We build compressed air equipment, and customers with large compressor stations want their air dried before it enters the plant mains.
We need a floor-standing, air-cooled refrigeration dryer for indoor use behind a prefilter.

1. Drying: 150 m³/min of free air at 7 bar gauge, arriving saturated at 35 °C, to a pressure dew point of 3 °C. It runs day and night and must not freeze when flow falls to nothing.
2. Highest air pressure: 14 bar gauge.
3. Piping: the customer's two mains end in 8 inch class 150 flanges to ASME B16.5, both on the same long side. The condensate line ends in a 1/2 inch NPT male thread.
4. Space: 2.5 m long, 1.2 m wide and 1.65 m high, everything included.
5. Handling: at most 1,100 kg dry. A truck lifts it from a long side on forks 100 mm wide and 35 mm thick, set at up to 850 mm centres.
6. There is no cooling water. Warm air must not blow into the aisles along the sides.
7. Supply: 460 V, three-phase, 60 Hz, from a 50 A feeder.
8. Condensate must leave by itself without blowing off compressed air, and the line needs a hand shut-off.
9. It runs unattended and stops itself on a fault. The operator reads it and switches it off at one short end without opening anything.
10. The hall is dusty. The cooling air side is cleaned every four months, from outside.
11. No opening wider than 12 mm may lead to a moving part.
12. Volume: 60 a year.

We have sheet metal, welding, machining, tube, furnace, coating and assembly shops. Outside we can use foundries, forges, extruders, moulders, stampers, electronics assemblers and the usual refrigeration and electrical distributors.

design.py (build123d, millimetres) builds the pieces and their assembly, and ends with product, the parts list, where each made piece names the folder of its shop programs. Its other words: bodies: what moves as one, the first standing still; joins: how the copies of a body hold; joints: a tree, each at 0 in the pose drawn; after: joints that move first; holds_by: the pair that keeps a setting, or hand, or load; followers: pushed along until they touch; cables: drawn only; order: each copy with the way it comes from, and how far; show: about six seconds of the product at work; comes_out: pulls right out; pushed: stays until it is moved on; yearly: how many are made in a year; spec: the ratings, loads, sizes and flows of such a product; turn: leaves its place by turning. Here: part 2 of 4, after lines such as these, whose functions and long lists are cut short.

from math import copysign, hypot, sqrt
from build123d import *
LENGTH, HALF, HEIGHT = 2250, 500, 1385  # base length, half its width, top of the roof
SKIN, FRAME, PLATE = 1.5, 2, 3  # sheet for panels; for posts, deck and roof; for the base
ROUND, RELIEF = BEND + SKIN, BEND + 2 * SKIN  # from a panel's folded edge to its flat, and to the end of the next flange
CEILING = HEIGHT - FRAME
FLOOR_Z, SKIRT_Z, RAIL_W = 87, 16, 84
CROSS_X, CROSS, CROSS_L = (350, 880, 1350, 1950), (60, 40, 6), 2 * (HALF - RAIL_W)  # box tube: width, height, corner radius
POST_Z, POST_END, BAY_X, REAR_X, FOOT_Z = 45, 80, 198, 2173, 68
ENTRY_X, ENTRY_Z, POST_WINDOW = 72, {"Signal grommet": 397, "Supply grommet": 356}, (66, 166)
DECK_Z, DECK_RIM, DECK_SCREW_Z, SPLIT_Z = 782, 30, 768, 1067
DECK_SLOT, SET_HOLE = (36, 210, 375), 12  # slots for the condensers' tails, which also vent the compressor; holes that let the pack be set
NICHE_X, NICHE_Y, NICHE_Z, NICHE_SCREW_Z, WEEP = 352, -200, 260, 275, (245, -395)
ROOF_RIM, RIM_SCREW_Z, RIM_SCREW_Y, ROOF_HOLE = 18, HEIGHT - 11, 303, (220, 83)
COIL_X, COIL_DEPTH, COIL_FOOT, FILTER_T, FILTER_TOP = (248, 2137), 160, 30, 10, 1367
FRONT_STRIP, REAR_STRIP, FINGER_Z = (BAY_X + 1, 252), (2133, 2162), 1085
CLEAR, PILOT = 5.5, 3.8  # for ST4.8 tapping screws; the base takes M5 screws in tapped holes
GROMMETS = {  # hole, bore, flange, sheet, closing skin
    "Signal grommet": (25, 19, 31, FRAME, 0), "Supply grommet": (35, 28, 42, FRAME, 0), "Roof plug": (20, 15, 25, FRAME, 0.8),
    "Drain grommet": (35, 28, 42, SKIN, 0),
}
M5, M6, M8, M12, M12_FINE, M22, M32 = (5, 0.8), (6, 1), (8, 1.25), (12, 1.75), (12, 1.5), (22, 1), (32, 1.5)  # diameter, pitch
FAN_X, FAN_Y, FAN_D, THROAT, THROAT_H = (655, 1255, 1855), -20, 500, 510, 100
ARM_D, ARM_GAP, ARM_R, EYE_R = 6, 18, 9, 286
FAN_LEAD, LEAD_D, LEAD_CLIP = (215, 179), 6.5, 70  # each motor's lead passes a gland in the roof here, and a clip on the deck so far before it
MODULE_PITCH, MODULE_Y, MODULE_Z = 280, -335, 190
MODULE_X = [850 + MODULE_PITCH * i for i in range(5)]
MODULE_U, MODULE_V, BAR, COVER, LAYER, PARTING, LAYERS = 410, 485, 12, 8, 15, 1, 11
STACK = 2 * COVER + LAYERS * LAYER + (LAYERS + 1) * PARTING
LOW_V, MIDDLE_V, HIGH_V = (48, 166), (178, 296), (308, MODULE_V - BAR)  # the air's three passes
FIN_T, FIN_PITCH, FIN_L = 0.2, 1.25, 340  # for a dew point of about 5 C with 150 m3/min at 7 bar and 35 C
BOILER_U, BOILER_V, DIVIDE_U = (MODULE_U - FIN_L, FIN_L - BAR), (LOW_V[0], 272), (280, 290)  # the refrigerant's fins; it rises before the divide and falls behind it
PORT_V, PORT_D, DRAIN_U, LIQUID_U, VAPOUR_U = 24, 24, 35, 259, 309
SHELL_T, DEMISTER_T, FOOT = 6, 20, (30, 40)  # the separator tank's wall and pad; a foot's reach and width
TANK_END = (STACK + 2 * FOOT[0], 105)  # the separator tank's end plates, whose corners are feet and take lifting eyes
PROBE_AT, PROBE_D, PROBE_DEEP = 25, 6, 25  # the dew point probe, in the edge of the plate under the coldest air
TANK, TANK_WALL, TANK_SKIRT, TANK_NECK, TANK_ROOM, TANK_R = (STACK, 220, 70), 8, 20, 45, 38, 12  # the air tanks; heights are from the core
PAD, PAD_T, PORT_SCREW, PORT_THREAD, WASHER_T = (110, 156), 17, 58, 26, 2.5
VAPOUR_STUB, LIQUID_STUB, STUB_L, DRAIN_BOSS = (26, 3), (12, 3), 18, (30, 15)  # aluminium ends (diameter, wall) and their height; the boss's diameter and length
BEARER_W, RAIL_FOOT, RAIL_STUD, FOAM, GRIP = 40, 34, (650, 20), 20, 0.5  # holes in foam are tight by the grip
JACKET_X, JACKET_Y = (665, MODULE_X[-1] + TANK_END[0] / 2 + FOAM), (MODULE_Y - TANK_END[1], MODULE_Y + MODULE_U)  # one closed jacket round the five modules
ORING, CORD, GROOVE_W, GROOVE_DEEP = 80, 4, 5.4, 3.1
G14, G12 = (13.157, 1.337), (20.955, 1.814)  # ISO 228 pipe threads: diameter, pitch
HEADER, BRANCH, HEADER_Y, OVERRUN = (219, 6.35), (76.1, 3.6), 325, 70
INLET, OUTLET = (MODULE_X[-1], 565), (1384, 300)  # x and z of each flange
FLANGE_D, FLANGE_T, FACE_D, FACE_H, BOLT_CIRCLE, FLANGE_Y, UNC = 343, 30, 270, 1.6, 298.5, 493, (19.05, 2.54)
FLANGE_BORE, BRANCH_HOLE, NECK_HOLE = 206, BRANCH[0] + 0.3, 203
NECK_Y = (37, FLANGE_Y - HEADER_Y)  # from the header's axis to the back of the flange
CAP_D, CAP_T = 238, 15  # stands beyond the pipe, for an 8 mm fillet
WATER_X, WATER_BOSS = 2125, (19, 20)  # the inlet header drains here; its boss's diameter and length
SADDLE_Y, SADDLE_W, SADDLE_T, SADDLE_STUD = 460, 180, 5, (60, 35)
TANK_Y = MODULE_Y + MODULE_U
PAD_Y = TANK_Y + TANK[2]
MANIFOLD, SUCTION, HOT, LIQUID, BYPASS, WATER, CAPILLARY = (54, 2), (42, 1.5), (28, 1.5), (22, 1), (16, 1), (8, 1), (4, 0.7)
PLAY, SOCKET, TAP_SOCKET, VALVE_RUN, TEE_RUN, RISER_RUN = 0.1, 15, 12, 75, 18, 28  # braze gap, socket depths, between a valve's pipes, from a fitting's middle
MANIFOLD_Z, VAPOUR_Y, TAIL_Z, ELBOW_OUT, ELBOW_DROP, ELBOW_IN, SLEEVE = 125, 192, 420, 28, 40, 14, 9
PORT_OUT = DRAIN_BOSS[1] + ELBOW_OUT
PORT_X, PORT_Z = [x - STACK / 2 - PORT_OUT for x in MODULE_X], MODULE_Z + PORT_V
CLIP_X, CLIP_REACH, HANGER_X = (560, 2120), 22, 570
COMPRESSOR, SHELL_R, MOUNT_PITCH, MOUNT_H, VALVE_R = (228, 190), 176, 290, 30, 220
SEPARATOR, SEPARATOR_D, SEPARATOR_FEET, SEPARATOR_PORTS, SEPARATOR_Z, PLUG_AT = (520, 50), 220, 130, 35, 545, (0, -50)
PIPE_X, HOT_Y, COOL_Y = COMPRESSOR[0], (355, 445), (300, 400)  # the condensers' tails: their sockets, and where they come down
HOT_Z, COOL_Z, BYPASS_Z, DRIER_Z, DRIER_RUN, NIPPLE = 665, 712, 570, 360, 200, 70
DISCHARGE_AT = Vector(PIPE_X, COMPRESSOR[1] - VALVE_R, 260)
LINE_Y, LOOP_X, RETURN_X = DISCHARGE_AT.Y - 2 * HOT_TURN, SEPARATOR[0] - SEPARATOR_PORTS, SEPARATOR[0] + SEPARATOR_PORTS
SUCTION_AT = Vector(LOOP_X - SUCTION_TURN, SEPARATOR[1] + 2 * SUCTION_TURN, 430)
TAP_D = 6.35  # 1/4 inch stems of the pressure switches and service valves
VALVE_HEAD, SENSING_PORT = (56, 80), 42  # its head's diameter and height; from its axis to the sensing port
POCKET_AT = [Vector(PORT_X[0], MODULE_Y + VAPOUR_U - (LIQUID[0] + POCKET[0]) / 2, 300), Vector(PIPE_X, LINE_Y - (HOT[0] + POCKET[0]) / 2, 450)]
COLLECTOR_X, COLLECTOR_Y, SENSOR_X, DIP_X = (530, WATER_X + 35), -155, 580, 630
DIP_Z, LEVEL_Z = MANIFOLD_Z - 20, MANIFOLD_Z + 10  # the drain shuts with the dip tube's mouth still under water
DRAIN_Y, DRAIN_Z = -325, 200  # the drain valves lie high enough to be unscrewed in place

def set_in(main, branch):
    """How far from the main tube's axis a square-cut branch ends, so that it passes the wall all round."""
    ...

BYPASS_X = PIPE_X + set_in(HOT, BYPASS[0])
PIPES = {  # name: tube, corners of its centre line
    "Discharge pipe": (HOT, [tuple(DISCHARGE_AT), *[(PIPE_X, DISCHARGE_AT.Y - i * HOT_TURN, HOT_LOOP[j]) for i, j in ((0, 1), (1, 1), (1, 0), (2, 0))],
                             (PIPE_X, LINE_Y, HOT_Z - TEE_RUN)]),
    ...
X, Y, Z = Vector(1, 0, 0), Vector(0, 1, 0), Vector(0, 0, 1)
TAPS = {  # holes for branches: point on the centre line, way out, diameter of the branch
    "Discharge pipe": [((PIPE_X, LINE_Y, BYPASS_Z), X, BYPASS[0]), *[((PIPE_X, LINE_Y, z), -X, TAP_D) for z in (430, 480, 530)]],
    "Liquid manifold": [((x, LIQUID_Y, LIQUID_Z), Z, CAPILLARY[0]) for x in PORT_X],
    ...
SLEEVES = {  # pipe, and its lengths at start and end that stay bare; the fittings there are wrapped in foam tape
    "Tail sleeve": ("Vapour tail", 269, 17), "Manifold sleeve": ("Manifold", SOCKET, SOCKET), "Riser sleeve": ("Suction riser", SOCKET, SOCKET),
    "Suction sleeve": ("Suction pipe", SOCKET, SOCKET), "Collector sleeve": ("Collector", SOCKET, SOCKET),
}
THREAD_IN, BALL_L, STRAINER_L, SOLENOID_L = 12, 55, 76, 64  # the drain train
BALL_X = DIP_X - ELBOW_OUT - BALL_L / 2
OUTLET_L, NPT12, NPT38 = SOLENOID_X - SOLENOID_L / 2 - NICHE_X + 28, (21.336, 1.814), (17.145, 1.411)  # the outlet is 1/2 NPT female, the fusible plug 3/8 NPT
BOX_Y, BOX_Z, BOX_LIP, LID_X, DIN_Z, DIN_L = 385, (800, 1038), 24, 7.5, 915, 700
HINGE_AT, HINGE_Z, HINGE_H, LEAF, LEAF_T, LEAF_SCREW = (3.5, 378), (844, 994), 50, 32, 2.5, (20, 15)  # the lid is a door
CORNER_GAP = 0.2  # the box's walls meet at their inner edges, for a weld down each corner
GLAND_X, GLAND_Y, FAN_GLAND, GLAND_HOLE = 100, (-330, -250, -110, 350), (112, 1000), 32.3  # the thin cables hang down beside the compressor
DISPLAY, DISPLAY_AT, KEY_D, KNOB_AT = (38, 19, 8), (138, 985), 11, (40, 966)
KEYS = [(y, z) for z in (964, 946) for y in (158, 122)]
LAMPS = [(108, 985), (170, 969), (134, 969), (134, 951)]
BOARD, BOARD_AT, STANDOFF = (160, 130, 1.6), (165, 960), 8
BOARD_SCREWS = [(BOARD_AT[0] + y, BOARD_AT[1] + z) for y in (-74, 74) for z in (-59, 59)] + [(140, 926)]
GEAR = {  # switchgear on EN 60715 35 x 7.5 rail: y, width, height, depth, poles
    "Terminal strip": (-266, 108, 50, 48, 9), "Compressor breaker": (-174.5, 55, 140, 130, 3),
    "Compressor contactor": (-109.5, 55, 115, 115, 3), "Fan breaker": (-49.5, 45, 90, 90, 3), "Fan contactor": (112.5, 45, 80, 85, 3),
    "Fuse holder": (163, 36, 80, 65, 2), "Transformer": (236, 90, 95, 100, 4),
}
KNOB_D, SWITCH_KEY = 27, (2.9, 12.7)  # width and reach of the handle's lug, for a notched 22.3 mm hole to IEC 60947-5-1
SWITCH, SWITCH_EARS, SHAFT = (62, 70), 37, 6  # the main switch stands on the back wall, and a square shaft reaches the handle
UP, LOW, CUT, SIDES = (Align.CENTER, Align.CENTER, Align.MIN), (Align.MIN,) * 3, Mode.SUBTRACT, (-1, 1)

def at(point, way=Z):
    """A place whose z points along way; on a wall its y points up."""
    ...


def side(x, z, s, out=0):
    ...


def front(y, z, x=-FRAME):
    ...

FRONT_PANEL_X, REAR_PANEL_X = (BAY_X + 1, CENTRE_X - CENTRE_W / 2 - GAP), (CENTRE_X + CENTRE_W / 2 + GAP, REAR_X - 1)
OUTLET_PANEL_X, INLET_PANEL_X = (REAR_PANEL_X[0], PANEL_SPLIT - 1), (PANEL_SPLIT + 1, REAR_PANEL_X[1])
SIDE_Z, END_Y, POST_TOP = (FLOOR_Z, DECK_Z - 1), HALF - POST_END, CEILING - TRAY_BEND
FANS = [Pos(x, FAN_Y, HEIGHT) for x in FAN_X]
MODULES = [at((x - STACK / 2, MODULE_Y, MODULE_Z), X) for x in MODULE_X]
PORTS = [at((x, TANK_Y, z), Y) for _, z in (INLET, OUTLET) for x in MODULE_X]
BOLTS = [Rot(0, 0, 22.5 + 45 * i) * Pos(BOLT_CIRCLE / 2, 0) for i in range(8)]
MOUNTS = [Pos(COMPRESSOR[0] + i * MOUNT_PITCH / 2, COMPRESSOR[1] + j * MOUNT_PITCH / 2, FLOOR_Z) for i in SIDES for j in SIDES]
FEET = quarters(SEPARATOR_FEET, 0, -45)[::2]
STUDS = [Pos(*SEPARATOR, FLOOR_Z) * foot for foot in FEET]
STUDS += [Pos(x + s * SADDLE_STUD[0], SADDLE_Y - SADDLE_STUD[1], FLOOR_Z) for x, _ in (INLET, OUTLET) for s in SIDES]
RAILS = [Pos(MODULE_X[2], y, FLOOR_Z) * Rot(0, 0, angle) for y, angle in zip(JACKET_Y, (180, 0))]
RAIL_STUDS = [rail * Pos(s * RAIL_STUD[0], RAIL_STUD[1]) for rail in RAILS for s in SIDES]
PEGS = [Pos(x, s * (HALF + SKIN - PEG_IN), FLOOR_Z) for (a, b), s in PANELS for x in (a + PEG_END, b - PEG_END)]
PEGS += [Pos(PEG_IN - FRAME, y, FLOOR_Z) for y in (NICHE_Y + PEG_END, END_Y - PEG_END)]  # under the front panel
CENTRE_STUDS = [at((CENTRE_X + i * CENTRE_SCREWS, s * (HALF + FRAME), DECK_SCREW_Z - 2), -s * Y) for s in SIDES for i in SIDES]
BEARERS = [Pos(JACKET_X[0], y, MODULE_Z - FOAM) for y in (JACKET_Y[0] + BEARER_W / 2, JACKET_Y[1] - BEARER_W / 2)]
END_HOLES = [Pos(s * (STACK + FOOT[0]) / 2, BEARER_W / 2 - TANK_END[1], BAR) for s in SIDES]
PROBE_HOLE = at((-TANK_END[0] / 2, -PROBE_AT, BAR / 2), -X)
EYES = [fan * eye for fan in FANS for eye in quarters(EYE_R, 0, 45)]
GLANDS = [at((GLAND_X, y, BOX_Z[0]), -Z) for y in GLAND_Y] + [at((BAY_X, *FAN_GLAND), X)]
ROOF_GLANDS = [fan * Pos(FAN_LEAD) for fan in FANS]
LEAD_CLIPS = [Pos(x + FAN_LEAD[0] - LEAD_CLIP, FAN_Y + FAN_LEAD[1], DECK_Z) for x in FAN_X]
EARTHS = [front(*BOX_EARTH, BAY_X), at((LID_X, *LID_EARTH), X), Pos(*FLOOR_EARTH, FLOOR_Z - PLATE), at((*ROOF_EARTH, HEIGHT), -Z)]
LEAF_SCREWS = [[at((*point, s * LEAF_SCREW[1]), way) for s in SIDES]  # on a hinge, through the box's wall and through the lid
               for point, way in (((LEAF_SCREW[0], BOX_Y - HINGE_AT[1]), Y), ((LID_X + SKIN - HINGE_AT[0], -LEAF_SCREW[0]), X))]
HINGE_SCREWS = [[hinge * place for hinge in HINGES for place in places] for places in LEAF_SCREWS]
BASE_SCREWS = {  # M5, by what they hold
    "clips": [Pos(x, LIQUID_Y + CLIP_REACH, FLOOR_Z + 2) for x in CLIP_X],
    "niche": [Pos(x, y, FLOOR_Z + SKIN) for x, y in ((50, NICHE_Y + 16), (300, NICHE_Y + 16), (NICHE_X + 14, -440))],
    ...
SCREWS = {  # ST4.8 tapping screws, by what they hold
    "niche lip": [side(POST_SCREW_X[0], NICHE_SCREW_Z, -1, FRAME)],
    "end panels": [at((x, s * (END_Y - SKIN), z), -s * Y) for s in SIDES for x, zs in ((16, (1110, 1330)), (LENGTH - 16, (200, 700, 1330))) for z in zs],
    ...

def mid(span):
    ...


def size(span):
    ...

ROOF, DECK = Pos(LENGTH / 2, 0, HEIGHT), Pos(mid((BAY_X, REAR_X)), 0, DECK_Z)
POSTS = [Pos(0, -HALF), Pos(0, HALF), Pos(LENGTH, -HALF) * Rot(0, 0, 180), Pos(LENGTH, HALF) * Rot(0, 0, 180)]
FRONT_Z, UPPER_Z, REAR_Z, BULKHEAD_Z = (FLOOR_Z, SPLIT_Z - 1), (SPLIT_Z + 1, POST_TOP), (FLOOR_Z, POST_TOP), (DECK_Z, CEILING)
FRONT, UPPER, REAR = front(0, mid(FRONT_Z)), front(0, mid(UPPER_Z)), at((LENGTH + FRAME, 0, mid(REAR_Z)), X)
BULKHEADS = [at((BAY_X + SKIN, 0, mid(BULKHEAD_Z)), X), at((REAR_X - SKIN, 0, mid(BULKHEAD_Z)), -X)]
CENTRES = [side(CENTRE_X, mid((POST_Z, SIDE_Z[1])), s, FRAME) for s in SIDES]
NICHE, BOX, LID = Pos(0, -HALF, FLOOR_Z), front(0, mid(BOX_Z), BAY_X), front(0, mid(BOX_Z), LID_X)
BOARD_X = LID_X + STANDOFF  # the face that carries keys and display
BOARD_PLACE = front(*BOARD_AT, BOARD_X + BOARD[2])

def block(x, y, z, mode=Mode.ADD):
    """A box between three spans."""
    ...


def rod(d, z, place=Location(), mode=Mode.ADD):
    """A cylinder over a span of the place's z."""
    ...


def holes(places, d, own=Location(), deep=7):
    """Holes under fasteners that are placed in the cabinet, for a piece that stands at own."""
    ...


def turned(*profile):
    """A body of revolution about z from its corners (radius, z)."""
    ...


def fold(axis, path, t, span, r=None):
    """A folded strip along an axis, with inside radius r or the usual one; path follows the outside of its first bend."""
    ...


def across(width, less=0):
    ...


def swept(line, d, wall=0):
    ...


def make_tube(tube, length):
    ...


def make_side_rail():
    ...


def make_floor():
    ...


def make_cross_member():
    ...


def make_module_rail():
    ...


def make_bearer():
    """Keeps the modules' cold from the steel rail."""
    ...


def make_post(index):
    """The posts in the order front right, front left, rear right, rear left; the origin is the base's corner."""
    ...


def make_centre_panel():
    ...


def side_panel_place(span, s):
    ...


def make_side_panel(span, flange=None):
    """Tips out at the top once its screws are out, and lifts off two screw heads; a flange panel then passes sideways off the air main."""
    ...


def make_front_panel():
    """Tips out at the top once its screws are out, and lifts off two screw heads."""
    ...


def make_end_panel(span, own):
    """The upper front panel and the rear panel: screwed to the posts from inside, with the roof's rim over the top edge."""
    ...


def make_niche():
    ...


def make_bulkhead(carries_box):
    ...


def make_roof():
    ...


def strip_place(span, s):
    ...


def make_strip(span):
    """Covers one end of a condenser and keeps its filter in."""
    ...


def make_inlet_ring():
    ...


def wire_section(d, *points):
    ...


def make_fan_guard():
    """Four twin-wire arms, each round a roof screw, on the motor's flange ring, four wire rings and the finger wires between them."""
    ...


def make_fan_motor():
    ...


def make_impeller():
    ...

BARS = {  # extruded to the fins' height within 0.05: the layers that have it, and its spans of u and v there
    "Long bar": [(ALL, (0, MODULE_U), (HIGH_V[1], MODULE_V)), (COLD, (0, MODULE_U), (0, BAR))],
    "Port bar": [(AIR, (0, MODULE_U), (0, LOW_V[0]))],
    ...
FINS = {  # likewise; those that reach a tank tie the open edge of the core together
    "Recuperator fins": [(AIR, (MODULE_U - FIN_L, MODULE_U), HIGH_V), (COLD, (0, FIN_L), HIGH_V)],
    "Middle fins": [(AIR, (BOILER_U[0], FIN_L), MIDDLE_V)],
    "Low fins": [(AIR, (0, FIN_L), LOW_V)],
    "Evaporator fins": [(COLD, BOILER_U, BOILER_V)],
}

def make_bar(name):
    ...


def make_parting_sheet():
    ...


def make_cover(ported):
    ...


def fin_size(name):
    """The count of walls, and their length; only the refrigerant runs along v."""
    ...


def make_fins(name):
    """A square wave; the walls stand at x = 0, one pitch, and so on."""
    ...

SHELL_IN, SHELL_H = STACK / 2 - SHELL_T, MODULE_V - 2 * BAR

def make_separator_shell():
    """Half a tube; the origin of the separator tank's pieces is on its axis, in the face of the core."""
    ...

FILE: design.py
def make_tank_end():
    with BuildPart() as end:
        block(across(TANK_END[0]), (-TANK_END[1], 0), (0, BAR))
        holes(END_HOLES, M8[0], deep=BAR)
        rod(PROBE_D, (-PROBE_DEEP, 0), PROBE_HOLE, CUT)
    return end.part

def make_demister():
    tall = HIGH_V[0] - BAR
    with BuildPart() as mesh:
        with Locations(*[(0, 0, tall * (i + 0.5) / 20) for i in range(15)]):
            Box(STACK, STACK, tall / 20 - 2)
        rod(2 * SHELL_IN - 8, (0, tall), mode=Mode.INTERSECT)
    with BuildPart() as demister:
        with BuildSketch(Plane.YZ):
            Polygon((-SHELL_IN, 0), (DEMISTER_T - SHELL_IN, 0), (0, tall * (1 - DEMISTER_T / SHELL_IN)), (0, tall), align=None)
        extrude(amount=STACK, both=True)
        rod(2 * SHELL_IN - PLAY, (0, tall), mode=Mode.INTERSECT)
        add(mesh.part, mode=CUT)
    return demister.part


def make_foot():
    with BuildPart() as foot:
        block((0, FOOT[0]), across(FOOT[1]), (0, BAR))
        rod(M8[0], (0, BAR), Pos(FOOT[0] / 2, 0), CUT)
    return foot.part


def hood(*levels, eased=()):
    """A body through rounded rectangles (z, width, height, corner radius), with fillets at the eased heights."""
    with BuildPart() as body:
        for z, w, h, r in levels:
            with BuildSketch(Plane.XY.offset(z)):
                RectangleRounded(w, h, r)
        loft(ruled=True)
        if eased:
            fillet([edge for edge in body.edges() if all(round((edge @ i).Z, 2) in eased for i in (0, 0.5, 1))], 3)
    return body.part


def drafted(z, w, h, r, rise):
    """Two levels with 2 degrees of draft between them."""
    return (z, w, h, r), (z + rise, w - 0.07 * rise, h - 0.07 * rise, r - 0.035 * rise)


def make_tank_body(stock=0):
    """The outside of an air tank, with so much stock on its rim and its seal face."""
    grow = 0.07 * stock
    return hood(*drafted(-stock, TANK[0] + grow, TANK[1] + grow, TANK_R + grow / 2, TANK_SKIRT + stock),
                *drafted(TANK_NECK, PAD[0] + 6, PAD[1] + 6, 40, TANK[2] - TANK_NECK + stock), eased=[TANK_NECK])


def make_tank_room(below=0):
    grow, knee = 0.07 * below - 2 * TANK_WALL, TANK_SKIRT - 4
    return hood(*drafted(-below, TANK[0] + grow, TANK[1] + grow, TANK_R + grow / 2, knee + below), (TANK_ROOM, PAD[0] - 10, PAD[0], 35), eased=[knee, TANK_ROOM])


def make_air_tank():
    with BuildPart() as tank:
        add(make_tank_body())
        add(make_tank_room(), mode=CUT)
        rod(BRANCH[0] - 2 * BRANCH[1], (0, TANK[2]), mode=CUT)
        with BuildSketch(Plane.XY.offset(TANK[2])):
            Circle(ORING / 2 + CORD)
            Circle(ORING / 2 + CORD - GROOVE_W, mode=CUT)
        extrude(amount=-GROOVE_DEEP, mode=CUT)
        for s in SIDES:
            rod(M12[0], (TANK[2] - PORT_THREAD, TANK[2]), Pos(0, s * PORT_SCREW), CUT)
    return tank.part


JACKET_H = MODULE_V + 2 * FOAM
JACKET_SIDES = [at((JACKET_X[0], y, MODULE_Z - FOAM), -Y) for y in (JACKET_Y[0], JACKET_Y[1] + FOAM)]
JACKET_BASE = Pos(JACKET_X[0], JACKET_Y[0] + BEARER_W, MODULE_Z - FOAM)


def make_foam(u, v):
    with BuildPart() as foam:
        block((0, u), (0, v), (0, FOAM))
    return foam.part


def make_base_foam():
    """This sheet and the next are slit from their holes, opened round the pipes and glued shut."""
    with BuildPart() as foam:
        add(make_foam(size(JACKET_X), size(JACKET_Y) - 2 * BEARER_W))
        holes([Pos(x, y, MODULE_Z) for x in PORT_X for y in (COLLECTOR_Y, MODULE_Y + LIQUID_U)], BYPASS[0] - GRIP, JACKET_BASE, FOAM)
    return foam.part


def make_port_foam():
    with BuildPart() as foam:
        add(make_foam(size(JACKET_X), JACKET_H))
        holes([at((x, TANK_Y, TAIL_Z), Y) for x in PORT_X], LIQUID[0] - GRIP, JACKET_SIDES[1], FOAM)
        with BuildSketch():
            with Locations(*[(port.position.X - JACKET_X[0], port.position.Z - MODULE_Z + FOAM) for port in PORTS]):
                RectangleRounded(*TANK[:2], TANK_R)
        extrude(amount=FOAM, mode=CUT)
    return foam.part


# ---- Air headers; the origin is where the neck's axis meets the pipe's
def header_holes(flange):
    """Places on the outside of a header's pipe, and their diameters."""
    r = HEADER[0] / 2
    drain = [(at((WATER_X - flange[0], 0, -r), -Z), WATER_BOSS[0] + 0.2)] if flange == INLET else []
    return [(at((0, r, 0), Y), NECK_HOLE), *[(at((x - flange[0], -r, 0), -Y), BRANCH_HOLE) for x in MODULE_X], *drain]


def make_header_run(span, flange):
    with BuildPart() as run:
        with Locations(at((span[0] - flange[0], 0, 0), X)):
            add(make_tube(HEADER, size(span)))
        for place, d in header_holes(flange):
            rod(d, (-HEADER[0] / 2, 0), place, CUT)
    return run.part


def make_header_neck():
    """Sits on the pipe and butts on the flange; the bevels for its full-penetration welds are ground by hand."""
    with BuildPart() as neck:
        with Locations(at((0, NECK_Y[0], 0), Y)):
            add(make_tube(HEADER, size(NECK_Y)))
        rod(HEADER[0], across(2 * HEADER[0]), at((0, 0, 0), X), CUT)
    return neck.part


def make_header_cap():
    with BuildPart() as cap:
        rod(CAP_D, (0, CAP_T))
    return cap.part


BRANCH_L = HEADER_Y - set_in(HEADER, BRANCH[0]) - PAD_Y - PAD_T


def make_branch_pad():
    with BuildPart() as pad:
        with BuildSketch():
            SlotOverall(PAD[1], PAD[0], rotation=90)
            Circle(BRANCH[0] / 2 - BRANCH[1], mode=CUT)
        extrude(amount=PAD_T)
        holes([Pos(0, s * PORT_SCREW) for s in SIDES], 15, deep=PAD_T)
    return pad.part

def make_air_flange():
    with BuildPart() as flange:
        rod(FLANGE_D, (0, FLANGE_T - 1 - FACE_H))
        rod(FACE_D, (0, FLANGE_T - 1))
        rod(FLANGE_BORE, (0, FLANGE_T), mode=CUT)
        holes(BOLTS, UNC[0], deep=FLANGE_T)
    return flange.part


def make_saddle(z):
    with BuildPart() as saddle:
        fold("x", [(-60, 0), (0, 0), (0, z - FLOOR_Z - 75)], SADDLE_T, across(SADDLE_W))
        rod(HEADER[0], (-SADDLE_T, 0), at((0, 0, z - FLOOR_Z), Y), CUT)
        holes([Pos(s * SADDLE_STUD[0], -SADDLE_STUD[1]) for s in SIDES], SET_HOLE)
    return saddle.part


# ---- Pipework
def pipe_place(name):
    return Pos(PIPES[name][1][0])


def pipe_line(name):
    """Straights and square bends of two diameters' radius; two bends that meet make a return bend."""
    (d, _), corners = PIPES[name]
    points, r = [Vector(corner) - corners[0] for corner in corners], 2 * d
    with BuildLine() as line:
        start = points[0]
        for before, corner, after in zip(points, points[1:], points[2:]):
            way, on = (corner - before).normalized(), (after - corner).normalized()
            if (corner - start).length > r + 0.01:
                start = Line(start, corner - way * r) @ 1
            start = TangentArc(start, corner + on * r, tangent=way) @ 1
        Line(start, points[-1])
    return line.wire()

def make_pipe(name):
    tube, line = PIPES[name][0], pipe_line(name)
    with BuildPart() as pipe:
        add(swept(line, *tube))
        for point, way, branch in TAPS.get(name, []):
            rod(branch + PLAY, (0, tube[0]), pipe_place(name).inverse() * at(point, way), CUT)
    return pipe.part


def make_sleeve(name, start, end):
    d, line = PIPES[name][0][0], pipe_line(name)
    with BuildPart() as sleeve:
        add(swept(line.trim(start / line.length, 1 - end / line.length), d + 2 * SLEEVE, SLEEVE))
        for point, way, branch in TAPS.get(name, []):
            rod(branch + 3 - GRIP, (0, d), pipe_place(name).inverse() * at(point, way), CUT)
    return sleeve.part


DRAIN_BORE, BOSS_L, OUTLET_D, OUTLET_FLATS, OUTLET_HEX, OUTLET_NECK, NPT_DEEP, NPT_L = 14, 30, 28, 32, 22, 5, 20, 16
BOSS_Z = MANIFOLD_Z + set_in(MANIFOLD, SUCTION[0])


def make_boss(boss, thread):
    return make_tube((boss[0], (boss[0] - thread[0]) / 2), boss[1])


def make_sensor_boss():
    return make_boss((SUCTION[0], BOSS_L), G12)


def make_drain_outlet():
    """Unscrews from the niche, through its grommet."""
    with BuildPart() as outlet:
        with BuildSketch(Plane.XY.offset(OUTLET_L)):
            RegularPolygon(OUTLET_FLATS / 2, 6, major_radius=False)
        extrude(amount=-OUTLET_HEX)
        rod(OUTLET_D, (OUTLET_NECK, OUTLET_L))
        rod(G12[0], (-THREAD_IN, OUTLET_NECK))
        rod(DRAIN_BORE, (-THREAD_IN, OUTLET_L), mode=CUT)
        rod(NPT12[0] - NPT_L / 16, (OUTLET_L - NPT_DEEP, OUTLET_L), mode=CUT)  # 1/2 NPT, ASME B1.20.1, plain at the taper's small end
    return outlet.part


# ---- Electrical box and controller
def make_box():
    w, h, deep = 2 * BOX_Y, size(BOX_Z), BAY_X + FRAME - SKIN
    with BuildPart() as box:
        block(across(w, ROUND), across(h, ROUND), (0, SKIN))
        for s in SIDES:
            lip = BAY_X - LID_X - 2 * SKIN
            fold("y", [(s * (w / 2 - 10), 0), (s * w / 2, 0), (s * w / 2, deep - SKIN), (s * (END_Y - RELIEF), deep - SKIN)], SKIN, across(h, RELIEF))
            fold("x", [(s * (h / 2 - 10), 0), (s * h / 2, 0), (s * h / 2, lip), (s * (h / 2 + BOX_LIP), lip)], SKIN, across(w, RELIEF))
            block((s * w / 2, s * (w / 2 - SKIN)), across(h, SKIN + CORNER_GAP), (RELIEF, lip - ROUND))
            block(across(w, SKIN + CORNER_GAP), (s * h / 2, s * (h / 2 - SKIN)), (RELIEF, lip - ROUND))
        holes(HINGE_SCREWS[0], CLEAR, BOX)
        holes([place for what in ("box", "rail", "switch", "lid", "front panel") for place in SCREWS[what]], PILOT, BOX)
        holes(GLANDS, GLAND_HOLE, BOX)
        holes(EARTHS[:1], M6[0], BOX)
        with BuildSketch(Plane.YZ):
            with Locations((0, deep / 2)), GridLocations(h - 70, 14, 2, 8):
                SlotOverall(40, 6)  # vents, low and high in both sides
        extrude(amount=w / 2, both=True, mode=CUT)
    return box.part


def make_lid():
    with BuildPart() as lid:
        block((-HINGE_AT[1], BOX_Y - 3), across(size(BOX_Z), -BOX_LIP), (-SKIN, 0))
        with Locations(LID.inverse() * front(*DISPLAY_AT, LID_X)):
            Box(DISPLAY[0] + 1, DISPLAY[1] + 1, 4 * SKIN, mode=CUT)
        for points, d in ((KEYS, KEY_D + 0.8), (LAMPS, 4.6), ([KNOB_AT], M22[0] + 0.3), (BOARD_SCREWS, 4.2)):
            holes([front(*point, LID_X) for point in points], d, LID)
        with Locations(LID.inverse() * front(*KNOB_AT, LID_X)):
            Box(SWITCH_KEY[0] + 0.3, SWITCH_KEY[1] + 0.3, 4 * SKIN, align=(Align.CENTER, Align.MIN, Align.CENTER), mode=CUT)
        holes(SCREWS["lid"] + HINGE_SCREWS[1], CLEAR, LID)
        holes(EARTHS[1:2], M6[0], LID)
    return lid.part


def make_board():
    with BuildPart() as board:
        Box(*BOARD, align=UP)
        holes([front(*point, BOARD_X) for point in BOARD_SCREWS], 3.2, BOARD_PLACE)
    return board.part


# ---- Bought units
def make_condenser(s):
    """A finned coil in its casing, for side s; the origin is under the front end of its outer face."""
    n, h, own = size(COIL_X), CEILING - DECK_Z, Pos(COIL_X[0], s * HALF, DECK_Z)
    x, hot, cool = PIPE_X - COIL_X[0], s * (HOT_Y[1] - HALF), s * (COOL_Y[1] - HALF)
    with BuildPart() as coil:
        block((-SKIN, n + SKIN), (0, -s * COIL_DEPTH), (0, h))
        block((0, n), (0, -s * COIL_DEPTH), (SKIN, h - SKIN), CUT)
        block((0, n), (0, -s * (COIL_DEPTH + COIL_FOOT)), (0, SKIN))
        block((0, n), (0, -s * SKIN), (FILTER_TOP - DECK_Z, h))
        for span in ((-16, 0), (n, REAR_X - COIL_X[0] - 3)):
            block(span, (0, -s * SKIN), (0, h))
        block((-20, n + 40), (0, -s * 2), (h - 0.8, h), CUT)  # clears the roof's bend
        with Locations(*[(n * i / 16, -s * (FILTER_T + 48), h / 2) for i in range(1, 16)]):
            Box(1, 95, h)  # one fin in fifty
        for (end, y), low, tube in ((HOT_Y, HOT_Z, HOT), (COOL_Y, COOL_Z, LIQUID)):  # the tails end under the deck, where a torch gets all round
            down, socket = Pos(x, s * (y - HALF)), at((x, s * (end - HALF), low - DECK_Z), -s * Y)
            with BuildLine(mode=Mode.PRIVATE) as tail:
                FilletPolyline(socket.position, down.position + (low - DECK_Z) * Z, down.position + 30 * Z, radius=1.5 * tube[0])
            add(swept(tail.wire(), *tube))
            rod(tube[0] + 5, (20, h - 20), down)
            for z in (h * 0.25, h * 0.55, h * 0.85):
                rod(12, (0, n + 14 - x), down * at((0, 0, z), X))
            rod(tube[0] - 2 * tube[1], (20, h - 25), down, CUT)
            rod(tube[0] + 3, (-3, SOCKET), socket)
            rod(tube[0] - 2 * tube[1], (-3, 0), socket, CUT)
            rod(tube[0] + PLAY, (0, SOCKET), socket, CUT)
        for z in (h * 0.25, h * 0.55, h * 0.85):
            rod(12, (min(hot, cool) - 6, max(hot, cool) + 6), at((n + 12, 0, z), Y))
        holes(SCREWS["condensers"], CLEAR, own)
        holes(SCREWS["roof"] + SCREWS["strips"], PILOT, own)
    return coil.part


def make_filter():
    w, h = size(COIL_X) - 2, FILTER_TOP - DECK_Z - SKIN - 2.5
    with BuildPart() as screen:
        block(across(w), (0, h), (-FILTER_T, 0))
        block(across(w, 7), (7, h - 7), (-2, 0), CUT)  # the mesh is a plain face behind the frame's edge
    return screen.part


def make_compressor():
    own = Pos(*COMPRESSOR, FLOOR_Z + MOUNT_H)
    with BuildPart() as compressor:
        rod(2 * SHELL_R, (0, 520))
        fillet(compressor.edges().sort_by(Axis.Z)[-1], 110)
        fillet(compressor.edges().sort_by(Axis.Z)[0], 50)
        rod(2 * SHELL_R + 6, (60, 75))  # crankcase heater
        with BuildSketch():
            RectangleRounded(MOUNT_PITCH + 44, MOUNT_PITCH + 44, 22)
        extrude(amount=4)
        holes([Pos(0, 0, MOUNT_H) * mount for mount in MOUNTS], 10, own)
        block(across(110), (150, SHELL_R + 45), (250, 370))  # terminal box
        for point, tube in ((DISCHARGE_AT, HOT), (SUCTION_AT, SUCTION)):
            end = point - own.position
            rod(tube[0], (SHELL_R - 10, hypot(end.X, end.Y)), at((0, 0, end.Z - 25), Vector(end.X, end.Y).normalized()))
            rod(tube[0] + 8, (-50, SOCKET), Pos(end))
            rod(tube[0] + PLAY, (0, SOCKET), Pos(end), CUT)
            rod(tube[0] - 2 * tube[1], (-35, 0), Pos(end), CUT)
    return compressor.part


SEPARATOR_TOP = SEPARATOR_Z - FLOOR_Z


def make_vessel(grow):
    """The liquid separator's shell, grown by its insulation."""
    with BuildPart() as vessel:
        rod(SEPARATOR_D + 2 * grow, (20 - grow, SEPARATOR_TOP - 20 + grow))
        fillet(vessel.edges().filter_by(GeomType.CIRCLE), 40 + grow)
    return vessel.part


def make_separator():
    top = SEPARATOR_TOP
    with BuildPart() as separator:
        add(make_vessel(0))
        rod(60, (0, 20))
        Box(2 * SEPARATOR_FEET + 36, 40, SADDLE_T, rotation=(0, 0, -45), align=UP)
        holes(FEET, 10)
        for s in SIDES:
            rod(SUCTION[0] + 5, (top - 40, top + SOCKET), Pos(s * SEPARATOR_PORTS, 0))
            rod(SUCTION[0] + PLAY, (top, top + SOCKET), Pos(s * SEPARATOR_PORTS, 0), CUT)
            rod(SUCTION[0] - 2 * SUCTION[1], (top - 80, top), Pos(s * SEPARATOR_PORTS, 0), CUT)
        rod(26, (top - 40, top), Pos(PLUG_AT))
        rod(NPT38[0], (top - 14, top), Pos(PLUG_AT), CUT)
        rod(10, (top - 80, top), Pos(PLUG_AT), CUT)
        rod(160, (50, top - 60), mode=CUT)
    return separator.part


def make_separator_foam():
    with BuildPart() as foam:
        add(make_vessel(SLEEVE))
        add(make_vessel(0), mode=CUT)
        rod(60, (0, 20), mode=CUT)
        for point, d in (((-SEPARATOR_PORTS, 0), SUCTION[0] + 5), ((SEPARATOR_PORTS, 0), SUCTION[0] + 5), (PLUG_AT, 26)):
            rod(d, (SEPARATOR_TOP - 40, SEPARATOR_TOP), Pos(point), CUT)
    return foam.part


def make_inline(tube, run, body, head=None):
    """A valve or filter along z between two sockets; its head (diameter, height) stands toward +y."""
    with BuildPart() as unit:
        rod(tube[0] + 3, (-SOCKET, run + SOCKET))
        rod(body, (run * 0.15, run * 0.85))
        if head:
            rod(18, (0, 40), at((0, 0, run / 2), Y))
            rod(head[0], (32, 32 + head[1]), at((0, 0, run / 2), Y))
        rod(tube[0] - 2 * tube[1], (0, run), mode=CUT)
        for span in ((-SOCKET, 0), (run, run + SOCKET)):
            rod(tube[0] + PLAY, span, mode=CUT)
    return unit.part


def make_hot_gas_valve():
    port, r = at((0, SENSING_PORT, VALVE_RUN / 2), X), VALVE_HEAD[0] / 2
    with BuildPart() as valve:
        add(make_inline(BYPASS, VALVE_RUN, 40, VALVE_HEAD))
        rod(TAP_D + 3, (0, r + TAP_SOCKET), port)
        rod(TAP_D + PLAY, (r, r + TAP_SOCKET), port, CUT)
    return valve.part


def make_tee(tube):
    with BuildPart() as tee:
        for d, span, mode in ((tube[0] + 3, (0, TEE_RUN + SOCKET), Mode.ADD), (tube[0] - 2 * tube[1], (0, TEE_RUN), CUT), (tube[0] + PLAY, (TEE_RUN, TEE_RUN + SOCKET), CUT)):
            for leg in (Y, -Y, X):
                rod(d, span, at((0, 0, 0), leg), mode)
    return tee.part


def make_riser_elbow():
    legs = ((MANIFOLD, at((0, 0, 0), X)), (SUCTION, Location()))
    with BuildPart() as elbow:
        Sphere(MANIFOLD[0] / 2 + 1)
        for (d, wall), leg in legs:
            rod(d + 3, (0, RISER_RUN + SOCKET), leg)
        for (d, wall), leg in legs:
            rod(d - 2 * wall, (0, RISER_RUN), leg, CUT)
            rod(d + PLAY, (RISER_RUN, RISER_RUN + SOCKET), leg, CUT)
    return elbow.part


def make_tap_socket(main, d):
    """A saddle that laps a main tube along x round its hole, and takes the branch in a socket."""
    axis = at((0, 0, 0), X)
    with BuildPart() as saddle:
        rod(main[0] + 3, across(main[0] + d), axis)
        rod(d + 3 + 6 * main[1], (main[0] / 8, main[0]), mode=Mode.INTERSECT)
        rod(d + 3, (0, main[0] / 2 + TAP_SOCKET))
        rod(main[0] + PLAY, across(2 * main[0]), axis, CUT)
        rod(d + PLAY, (0, main[0] + TAP_SOCKET), mode=CUT)
    return saddle.part


def make_end_cap(tube):
    with BuildPart() as cap:
        rod(tube[0] + 2 * tube[1] + 1, (-SOCKET, 2))
        rod(tube[0] + PLAY, (-SOCKET, 0), mode=CUT)
    return cap.part


def make_elbow(thread, tube, flats):
    """Screws into a port at z = 0 and is locked with its compression end toward -y."""
    body, down = thread[0] + 6, at((0, 0, ELBOW_OUT), -Y)
    with BuildPart() as elbow:
        rod(thread[0], (-ELBOW_IN, 0))
        rod(body, (0, ELBOW_OUT + body / 2))
        rod(tube[0] + 5, (0, ELBOW_DROP), down)
        with BuildSketch(Plane(down).offset(ELBOW_DROP - 3)):
            RegularPolygon(flats / 2, 6, major_radius=False)
        extrude(amount=SOCKET + 3)
        rod(thread[0] - 7, (-ELBOW_IN, ELBOW_OUT + thread[0] / 2 - 2), mode=CUT)
        rod(tube[0] - 2 * tube[1], (0, ELBOW_DROP), down, CUT)
        rod(tube[0], (ELBOW_DROP, ELBOW_DROP + SOCKET), down, CUT)
    return elbow.part


def make_stub_elbow(stub, tube):
    """The copper half of a transition stub, which is flash welded to the aluminium half; its solder socket points toward -y."""
    down = at((0, 0, PORT_OUT), -Y)
    with BuildPart() as elbow:
        rod(stub[0], (STUB_L, PORT_OUT + stub[0] / 2 + 1))
        rod(tube[0] + 3, (0, ELBOW_DROP + SOCKET), down)
        rod(stub[0] - 2 * stub[1], (STUB_L, PORT_OUT + stub[0] / 2 - 2), mode=CUT)
        rod(tube[0] - 2 * tube[1] - PLAY, (0, ELBOW_DROP), down, CUT)
        rod(tube[0] + PLAY, (ELBOW_DROP, ELBOW_DROP + SOCKET), down, CUT)
    return elbow.part


def tap_place(pipe, index):
    point, way, d = TAPS[pipe][index]
    return at(point, way) * Pos(0, 0, set_in(PIPES[pipe][0], d))


def make_stem_unit(stem, length, d, h):
    """A switch, sensor or valve whose body stands on a round stem."""
    return turned((0, 0), (stem / 2, 0), (stem / 2, length), (d / 2, length), (d / 2, length + h), (0, length + h))


def make_ball_valve_body():
    with BuildPart() as body:
        rod(26, across(BALL_L), at((0, 0, 0), X))
        rod(15, (0, 29))
        rod(15, across(BALL_L), at((0, 0, 0), X), CUT)
        for way in (X, -X):
            rod(G12[0], (BALL_L / 2 - 15, BALL_L / 2), at((0, 0, 0), way), CUT)
        Sphere(10.65, mode=CUT)
        rod(8.2, (0, 29), mode=CUT)
    return body.part


def make_ball_valve_handle():
    with BuildPart() as handle:
        Sphere(10.5)
        rod(8, (0, 38))
        block((8, -92), across(16), (32, 35))
        rod(15, across(BALL_L), at((0, 0, 0), X), CUT)
    return handle.part


def make_strainer():
    with BuildPart() as strainer:
        rod(G12[0], across(STRAINER_L, -THREAD_IN))
        rod(28, across(STRAINER_L, 5))
        rod(24, (0, 52), Pos(0, 0, -12) * Rot(0, 50, 0))
        rod(14, across(STRAINER_L, -THREAD_IN), mode=CUT)
    return strainer.part


def make_drain_solenoid():
    with BuildPart() as valve:
        block(across(36), across(32), across(SOLENOID_L))
        rod(36, (0, 66), at((0, 0, 0), Y))
        rod(12, across(SOLENOID_L), mode=CUT)
        for way in (Z, -Z):
            rod(G12[0], (SOLENOID_L / 2 - 14, SOLENOID_L / 2), at((0, 0, 0), way), CUT)
    return valve.part


def make_level_sensor():
    with BuildPart() as sensor:
        add(make_stem_unit(G12[0], 20, 32, 40))
        rod(10, (LEVEL_Z - BOSS_Z - 10, 0))
    return sensor.part


def make_clip(d):
    axis = at((0, 0, d / 2 + 2), X)
    with BuildPart() as clip:
        rod(d + 4, across(12), axis)
        block(across(12), (0, CLIP_REACH + 7), (0, 2))
        rod(d + PLAY, across(12), axis, CUT)
        rod(CLEAR, (0, 2), Pos(0, CLIP_REACH), CUT)
    return clip.part


def make_mount_foot():
    """The three parts of one bonded rubber mount: a tapped plate, the rubber and a plate with a stud."""
    return turned((4, 0), (14.7, 0), (14.7, 2), (6.2, 2), (6.2, 9), (0, 9), (0, 8), (4, 8))


def make_mount_rubber():
    return turned((6.2, 2), (15, 2), (15, MOUNT_H - 2), (0, MOUNT_H - 2), (0, 9), (6.2, 9))


def make_mount_top():
    return turned((0, MOUNT_H - 2), (14.7, MOUNT_H - 2), (14.7, MOUNT_H), (4, MOUNT_H), (4, MOUNT_H + 20), (0, MOUNT_H + 20))


def make_gland(thread, flats, high, bore):
    with BuildPart() as gland:
        with BuildSketch():
            RegularPolygon(flats / 2, 6, major_radius=False)
        extrude(amount=0.8 * high)
        rod(thread[0], (-10, high))
        rod(bore, (-10, high), mode=CUT)
    return gland.part


def make_hinge_leaf(moves):
    """The box's leaf has the pin and the outer knuckles, the lid's the middle one."""
    wall, face, third = BOX_Y - SKIN - HINGE_AT[1], LID_X - HINGE_AT[0], HINGE_H / 6
    with BuildPart() as leaf:
        block(*(((face - LEAF_T, face), (-LEAF, 0)) if moves else ((0, LEAF), (wall - LEAF_T, wall))), across(HINGE_H))
        rod(7, across(HINGE_H))
        for span in ((-HINGE_H, -third), (third, HINGE_H)) if moves else [across(2 * third, -0.1)]:
            rod(7.6, span, mode=CUT)
        rod(3.1 if moves else 3, across(HINGE_H), mode=CUT if moves else Mode.ADD)
        holes(LEAF_SCREWS[moves], M5[0])
    return leaf.part


def make_din_rail():
    with BuildPart() as rail:
        block(across(DIN_L), across(35), (6.5, 7.5))
        block(across(DIN_L), across(27), (0, 7.5))
        block(across(DIN_L), across(25), (1, 7.5), CUT)
        holes(SCREWS["rail"], CLEAR, front(0, DIN_Z, BAY_X - SKIN))
    return rail.part

def make_gear(w, h, deep, poles):
    with BuildPart() as gear:
        block(across(w), across(h), (4.5, deep - 15))
        block(across(w), across(min(h - 24, 45)), (8, deep))
        block(across(w), across(35.1), (6.45, 7.5), CUT)
        block(across(w), across(33.8), (0, 7.5), CUT)  # the catches hook 0.6 behind the rail's lips
        with Locations((0, 0, deep - 15)), GridLocations(w / poles, h - 12, poles, 2):
            Cylinder(3, 10, mode=CUT)  # terminal screws
    return gear.part


def make_switch_body():
    """Stands on the box's back wall, whose face is z = 0."""
    with BuildPart() as body:
        Box(SWITCH[0], *SWITCH, align=UP)
        block(across(2 * SWITCH_EARS + 12), across(14), (0, 3))
        holes([Pos(s * SWITCH_EARS, 0) for s in SIDES], CLEAR)
        rod(10.1, (SWITCH[1] - 20, SWITCH[1]), mode=CUT)
    return body.part


def make_switch_shaft():
    with BuildPart() as shaft:
        rod(10, (SWITCH[1] - 19.9, SWITCH[1] + 5))
        block(across(SHAFT), across(SHAFT), (SWITCH[1], BAY_X - SKIN - LID_X - 10.1))
    return shaft.part


def make_switch_bush():
    """The handle's fixed part mounts by one M22 bush in the lid, whose face is z = 0."""
    with BuildPart() as bush:
        rod(32, (-8, -SKIN))
        rod(M22[0], (-SKIN, 5))
        block(across(SWITCH_KEY[0]), (0, SWITCH_KEY[1]), (-SKIN, -0.2))
        rod(14.1, (-8, 5), mode=CUT)
    return bush.part

def make_switch_knob():
    with BuildPart() as knob:
        with BuildSketch(Plane.XY.offset(5.2)):
            Circle(KNOB_D / 2)
            Polygon((-9.5, 9.5), (9.5, 9.5), (0, 18), align=None)
        extrude(amount=9)
        fillet(knob.edges().group_by(Axis.Z)[-1], 1.5)
        rod(14, (-24, 7))
        block(across(SHAFT, -2), across(SHAFT, -0.05), (-24, -10), CUT)  # the door swings off the shaft only while this slot lies level, with the switch off
    return knob.part


def make_display():
    with BuildPart() as display:
        Box(*DISPLAY, align=UP)
    return display.part


def make_key():
    with BuildPart() as key:
        rod(KEY_D, (4, STANDOFF + 2.5))
        chamfer(key.edges().sort_by(Axis.Z)[-1], 0.6)
        Box(6, 6, 4, align=UP)
    return key.part


def make_lamp():
    with BuildPart() as lamp:
        rod(3, (0, STANDOFF + 1.5))
        fillet(lamp.edges().sort_by(Axis.Z)[-1], 1.4)
        rod(4, (0, 5))
    return lamp.part


# ---- Standard parts
def make_pan_screw(d, length, head, high, tip):
    with BuildPart() as screw:
        add(turned((0, -length), (tip[0], -length), (d / 2, tip[1] - length), (d / 2, 0), (head / 2, 0), (head / 2, high * 0.55), (head / 3, high), (0, high)))
        for angle in (0, 90):
            with Locations(Pos(0, 0, high) * Rot(0, 0, angle)):
                Box(head / 2, head / 9, high, mode=CUT)
    return screw.part


def make_hex(d, flats, high, length=0, flange=None):
    """A hexagon screw of this length, or a nut."""
    with BuildPart() as part:
        with BuildSketch():
            RegularPolygon(flats / 2, 6, major_radius=False)
        extrude(amount=high)
        if flange:
            rod(flange, (0, 1.5))
        rod(d, (-length, 0) if length else (0, high), mode=Mode.ADD if length else CUT)
    return part.part


def make_cap_screw(d, length, head, key):
    with BuildPart() as screw:
        rod(d, (-length, 0))
        rod(head, (0, d))
        with BuildSketch(Plane.XY.offset(d)):
            RegularPolygon(key / 2, 6, major_radius=False)
        extrude(amount=-0.55 * d, mode=CUT)
    return screw.part


def make_stud(d, length):
    with BuildPart() as stud:
        rod(d, (0, length))
        chamfer(stud.edges().sort_by(Axis.Z)[-1], 0.6)
    return stud.part


def make_grommet(name):
    hole, bore, flange, t, skin = GROMMETS[name]
    with BuildPart() as grommet:
        for span in ((0, 2), (-t - 2, -t)):
            rod(flange, span)
        chamfer(grommet.edges().filter_by(GeomType.CIRCLE), 0.5)
        rod(hole, (-t, 0))
        rod(bore, (-t - 2, 2 - skin), mode=CUT)
    return grommet.part


def make_oring():
    with BuildPart() as ring:
        with BuildSketch(Plane.XZ):
            wire_section(CORD, ((ORING + CORD) / 2, 0))
        revolve(axis=Axis.Z)
    return ring.part


def layers(which):
    """These layers of all modules."""
    return [module * Pos(0, 0, COVER + PARTING + i * (LAYER + PARTING)) for module in MODULES for i in which]


def copies(shape, places):
    return [place * shape for place in places]


def pipe(name):
    return pipe_place(name) * make_pipe(name)


def row(shape):
    """A copy at each module."""
    return copies(shape, [Pos(x - MODULE_X[0], 0) for x in MODULE_X])


def sleeve(name):
    return pipe_place(SLEEVES[name][0]) * make_sleeve(*SLEEVES[name])


def tap_sockets(name, d):
    return copies(make_tap_socket(PIPES[name][0], d), [at(point, way) * Rot(0, 0, 0 if way.Z else 90) for point, way, own in TAPS[name] if own == d])


def bars(name):
    return copies(make_bar(name), [layer * (Pos(u[0], v[0]) if size(u) > size(v) else Pos(u[1], v[0]) * Rot(0, 0, 90))
                                   for which, u, v in BARS[name] for layer in layers(which)])


def fins(name):
    half = (fin_size(name)[0] - 1) * FIN_PITCH / 2
    return copies(make_fins(name), [layer * (Pos(mid(u) - half, v[0]) if v == BOILER_V else Pos(u[1], mid(v) - half) * Rot(0, 0, 90))
                                    for which, u, v in FINS[name] for layer in layers(which)])


def gear(name):
    return front(GEAR[name][0], DIN_Z, BAY_X - SKIN) * make_gear(*GEAR[name][1:])


def on_covers(u, turn=0):
    return [front(MODULE_Y + u, PORT_Z, x - STACK / 2) * Rot(0, 0, turn) for x in MODULE_X]


def on_tanks(*heights):
    return [Pos(x, MODULE_Y, MODULE_Z + v) for x in MODULE_X for v in heights]


def on_drain(x, way=-X):
    return at((x, DRAIN_Y, DRAIN_Z), way)


def on_bypass(nipples, valves):
    return at((BYPASS_X + nipples * NIPPLE + valves * VALVE_RUN, LINE_Y, BYPASS_Z), X)


PROBES = [on_tanks(0)[0] * PROBE_HOLE * Pos(0, 0, -PROBE_DEEP), *map(Pos, POCKET_AT)]  # dew point, evaporation, discharge

if __name__ == "__main__":
    pressure_switch = make_stem_unit(TAP_D, 50, 27, 40)
    assembly = Compound(children=[
        Pos(0, 0, FLOOR_Z) * make_floor(),  # Floor-1
        *copies(make_side_rail(), [Pos(0, s * (HALF - RAIL_W / 2)) for s in SIDES]),  # Side rail
        *copies(make_cross_member(), [Pos(x, 0, FLOOR_Z - PLATE - CROSS[1] / 2) for x in CROSS_X]),  # Cross member
        *copies(make_module_rail(), RAILS),  # Module rail
        *copies(make_bearer(), BEARERS),  # Bearer
        *copies(Pos(0, 0, -PLATE) * make_stud(8, 10), MOUNTS),  # Compressor stud
        *copies(Pos(0, 0, -PLATE) * make_stud(8, 18), STUDS + RAIL_STUDS),  # Floor stud
        *copies(make_cap_screw(5, 8, 8.5, 4), PEGS),  # Panel peg
        *copies(make_stud(6, 12), CENTRE_STUDS),  # Panel stud
        POSTS[0] * make_post(0),  # Front right post-1
        POSTS[1] * make_post(1),  # Front left post-1
        POSTS[2] * make_post(2),  # Rear right post-1
        POSTS[3] * make_post(3),  # Rear left post-1
        *copies(make_centre_panel(), CENTRES),  # Centre panel
        *copies(make_side_panel(FRONT_PANEL_X), [side_panel_place(FRONT_PANEL_X, s) for s in SIDES]),  # Short side panel
        side_panel_place(REAR_PANEL_X, -1) * make_side_panel(REAR_PANEL_X),  # Long side panel-1
        side_panel_place(OUTLET_PANEL_X, 1) * make_side_panel(OUTLET_PANEL_X, OUTLET),  # Outlet side panel-1
        side_panel_place(INLET_PANEL_X, 1) * make_side_panel(INLET_PANEL_X, INLET),  # Inlet side panel-1
        FRONT * make_front_panel(),  # Front panel-1
        UPPER * make_end_panel(UPPER_Z, UPPER),  # Upper front panel-1
        REAR * make_end_panel(REAR_Z, REAR),  # Rear panel-1
        NICHE * make_niche(),  # Drain niche-1
        BULKHEADS[0] * make_bulkhead(True),  # Front bulkhead-1
        BULKHEADS[1] * make_bulkhead(False),  # Rear bulkhead-1
        *copies(make_strip(FRONT_STRIP), [strip_place(FRONT_STRIP, s) for s in SIDES]),  # Front filter strip
        *copies(make_strip(REAR_STRIP), [strip_place(REAR_STRIP, s) for s in SIDES]),  # Rear filter strip
        *copies(make_pan_screw(4.8, 13, 9.1, 4, (0.5, 3.8)), [place for group in SCREWS.values() for place in group]),  # Sheet screw
        *copies(make_pan_screw(5, 8, 9.5, 3.7, (2, 0.5)), [place for group in BASE_SCREWS.values() for place in group]),  # Base screw
        *copies(make_hex(6, 10, 5.2), [stud * Pos(0, 0, 2 * FRAME) for stud in CENTRE_STUDS]),  # Panel nut
        side(ENTRY_X, ENTRY_Z["Signal grommet"], -1, FRAME) * make_grommet("Signal grommet"),  # Signal grommet-1
        side(ENTRY_X, ENTRY_Z["Supply grommet"], -1, FRAME) * make_grommet("Supply grommet"),  # Supply grommet-1
        Pos(*ROOF_HOLE, HEIGHT) * make_grommet("Roof plug"),  # Roof plug-1
        on_drain(NICHE_X - SKIN) * make_grommet("Drain grommet"),  # Drain grommet-1
        *copies(make_gland(M12_FINE, 15, 20, LEAD_D), ROOF_GLANDS),  # Roof gland
        *copies(Pos(0, 0, -FRAME - 5) * make_hex(M12_FINE[0], 17, 5), ROOF_GLANDS),  # Roof gland nut
        *copies(make_clip(LEAD_D), LEAD_CLIPS),  # Lead clip

        ROOF * make_roof(),  # Roof-1
        *copies(make_inlet_ring(), [fan * Pos(0, 0, -FRAME - THROAT_H) for fan in FANS]),  # Inlet ring
        *copies(make_fan_guard(), FANS),  # Fan guard
        *copies(make_fan_motor(), FANS),  # Fan motor
        *copies(make_impeller(), FANS),  # Impeller
        *copies(turned((3, -0.9), (4.35, -0.9), (4.35, 0), (5.5, 0), (5.5, 4), (3, 4)), [eye * Pos(0, 0, -FRAME) * Rot(180, 0, 0) for eye in EYES]),  # Clinch nut
        *copies(make_tube((22, 7.8), 3), [eye * Pos(0, 0, ARM_D) for eye in EYES]),  # Guard washer
        *copies(make_hex(6, 10, 4, 16), [eye * Pos(0, 0, ARM_D + 3) for eye in EYES]),  # Guard screw

        *copies(make_cover(True), MODULES),  # Port cover
        *copies(make_cover(False), [module * Pos(0, 0, STACK - COVER) for module in MODULES]),  # Back cover
        *bars("Long bar"),  # Long bar
        *bars("Port bar"),  # Port bar
        *bars("Pass bar"),  # Pass bar
        *bars("End bar"),  # End bar
        *bars("Turn bar"),  # Turn bar
        *bars("Boiler bar"),  # Boiler bar
        *bars("Bleed bar"),  # Bleed bar
        *copies(Pos(0, 0, -PARTING) * make_parting_sheet(), layers(range(LAYERS + 1))),  # Parting sheet
        *fins("Recuperator fins"),  # Recuperator fins
        *fins("Middle fins"),  # Middle fins
        *fins("Low fins"),  # Low fins
        *fins("Evaporator fins"),  # Evaporator fins
        *copies(make_separator_shell(), on_tanks(BAR)),  # Separator shell
        *copies(make_tank_end(), on_tanks(0, MODULE_V - BAR)),  # Separator end
        *copies(make_demister(), on_tanks(BAR)),  # Demister
        *copies(make_air_tank(), PORTS),  # Air tank
        *copies(make_foot(), [Pos(x + s * STACK / 2, BEARERS[1].position.Y, MODULE_Z) * Rot(0, 0, 90 - 90 * s) for x in MODULE_X for s in SIDES]),  # Module foot
        *copies(Pos(0, 0, -COVER) * make_tube(VAPOUR_STUB, COVER + STUB_L), on_covers(VAPOUR_U)),  # Vapour stub
        *copies(make_stub_elbow(VAPOUR_STUB, LIQUID), on_covers(VAPOUR_U, 180)),  # Vapour stub elbow
        *copies(Pos(0, 0, -COVER) * make_tube(LIQUID_STUB, COVER + STUB_L), on_covers(LIQUID_U)),  # Liquid stub
        *copies(make_stub_elbow(LIQUID_STUB, CAPILLARY), on_covers(LIQUID_U)),  # Liquid stub elbow
        *copies(make_boss(DRAIN_BOSS, G12), on_covers(DRAIN_U)),  # Drain boss
        *copies(make_elbow(G12, BYPASS, 27), [p * Pos(0, 0, DRAIN_BOSS[1]) for p in on_covers(DRAIN_U, -90)] + [on_drain(BALL_X + BALL_L / 2, X) * Rot(0, 0, 90)]),  # Drain elbow
        *copies(make_foam(size(JACKET_Y), MODULE_V), [at((x, JACKET_Y[0], MODULE_Z), X) for x in (JACKET_X[0], JACKET_X[1] - FOAM)]),  # Face insulation

        Pos(JACKET_X[0], JACKET_Y[0], MODULE_Z + MODULE_V) * make_foam(size(JACKET_X), size(JACKET_Y)),  # Top insulation-1
        JACKET_SIDES[0] * make_foam(size(JACKET_X), JACKET_H),  # Side insulation-1
        JACKET_SIDES[1] * make_port_foam(),  # Port insulation-1
        JACKET_BASE * make_base_foam(),  # Base insulation-1
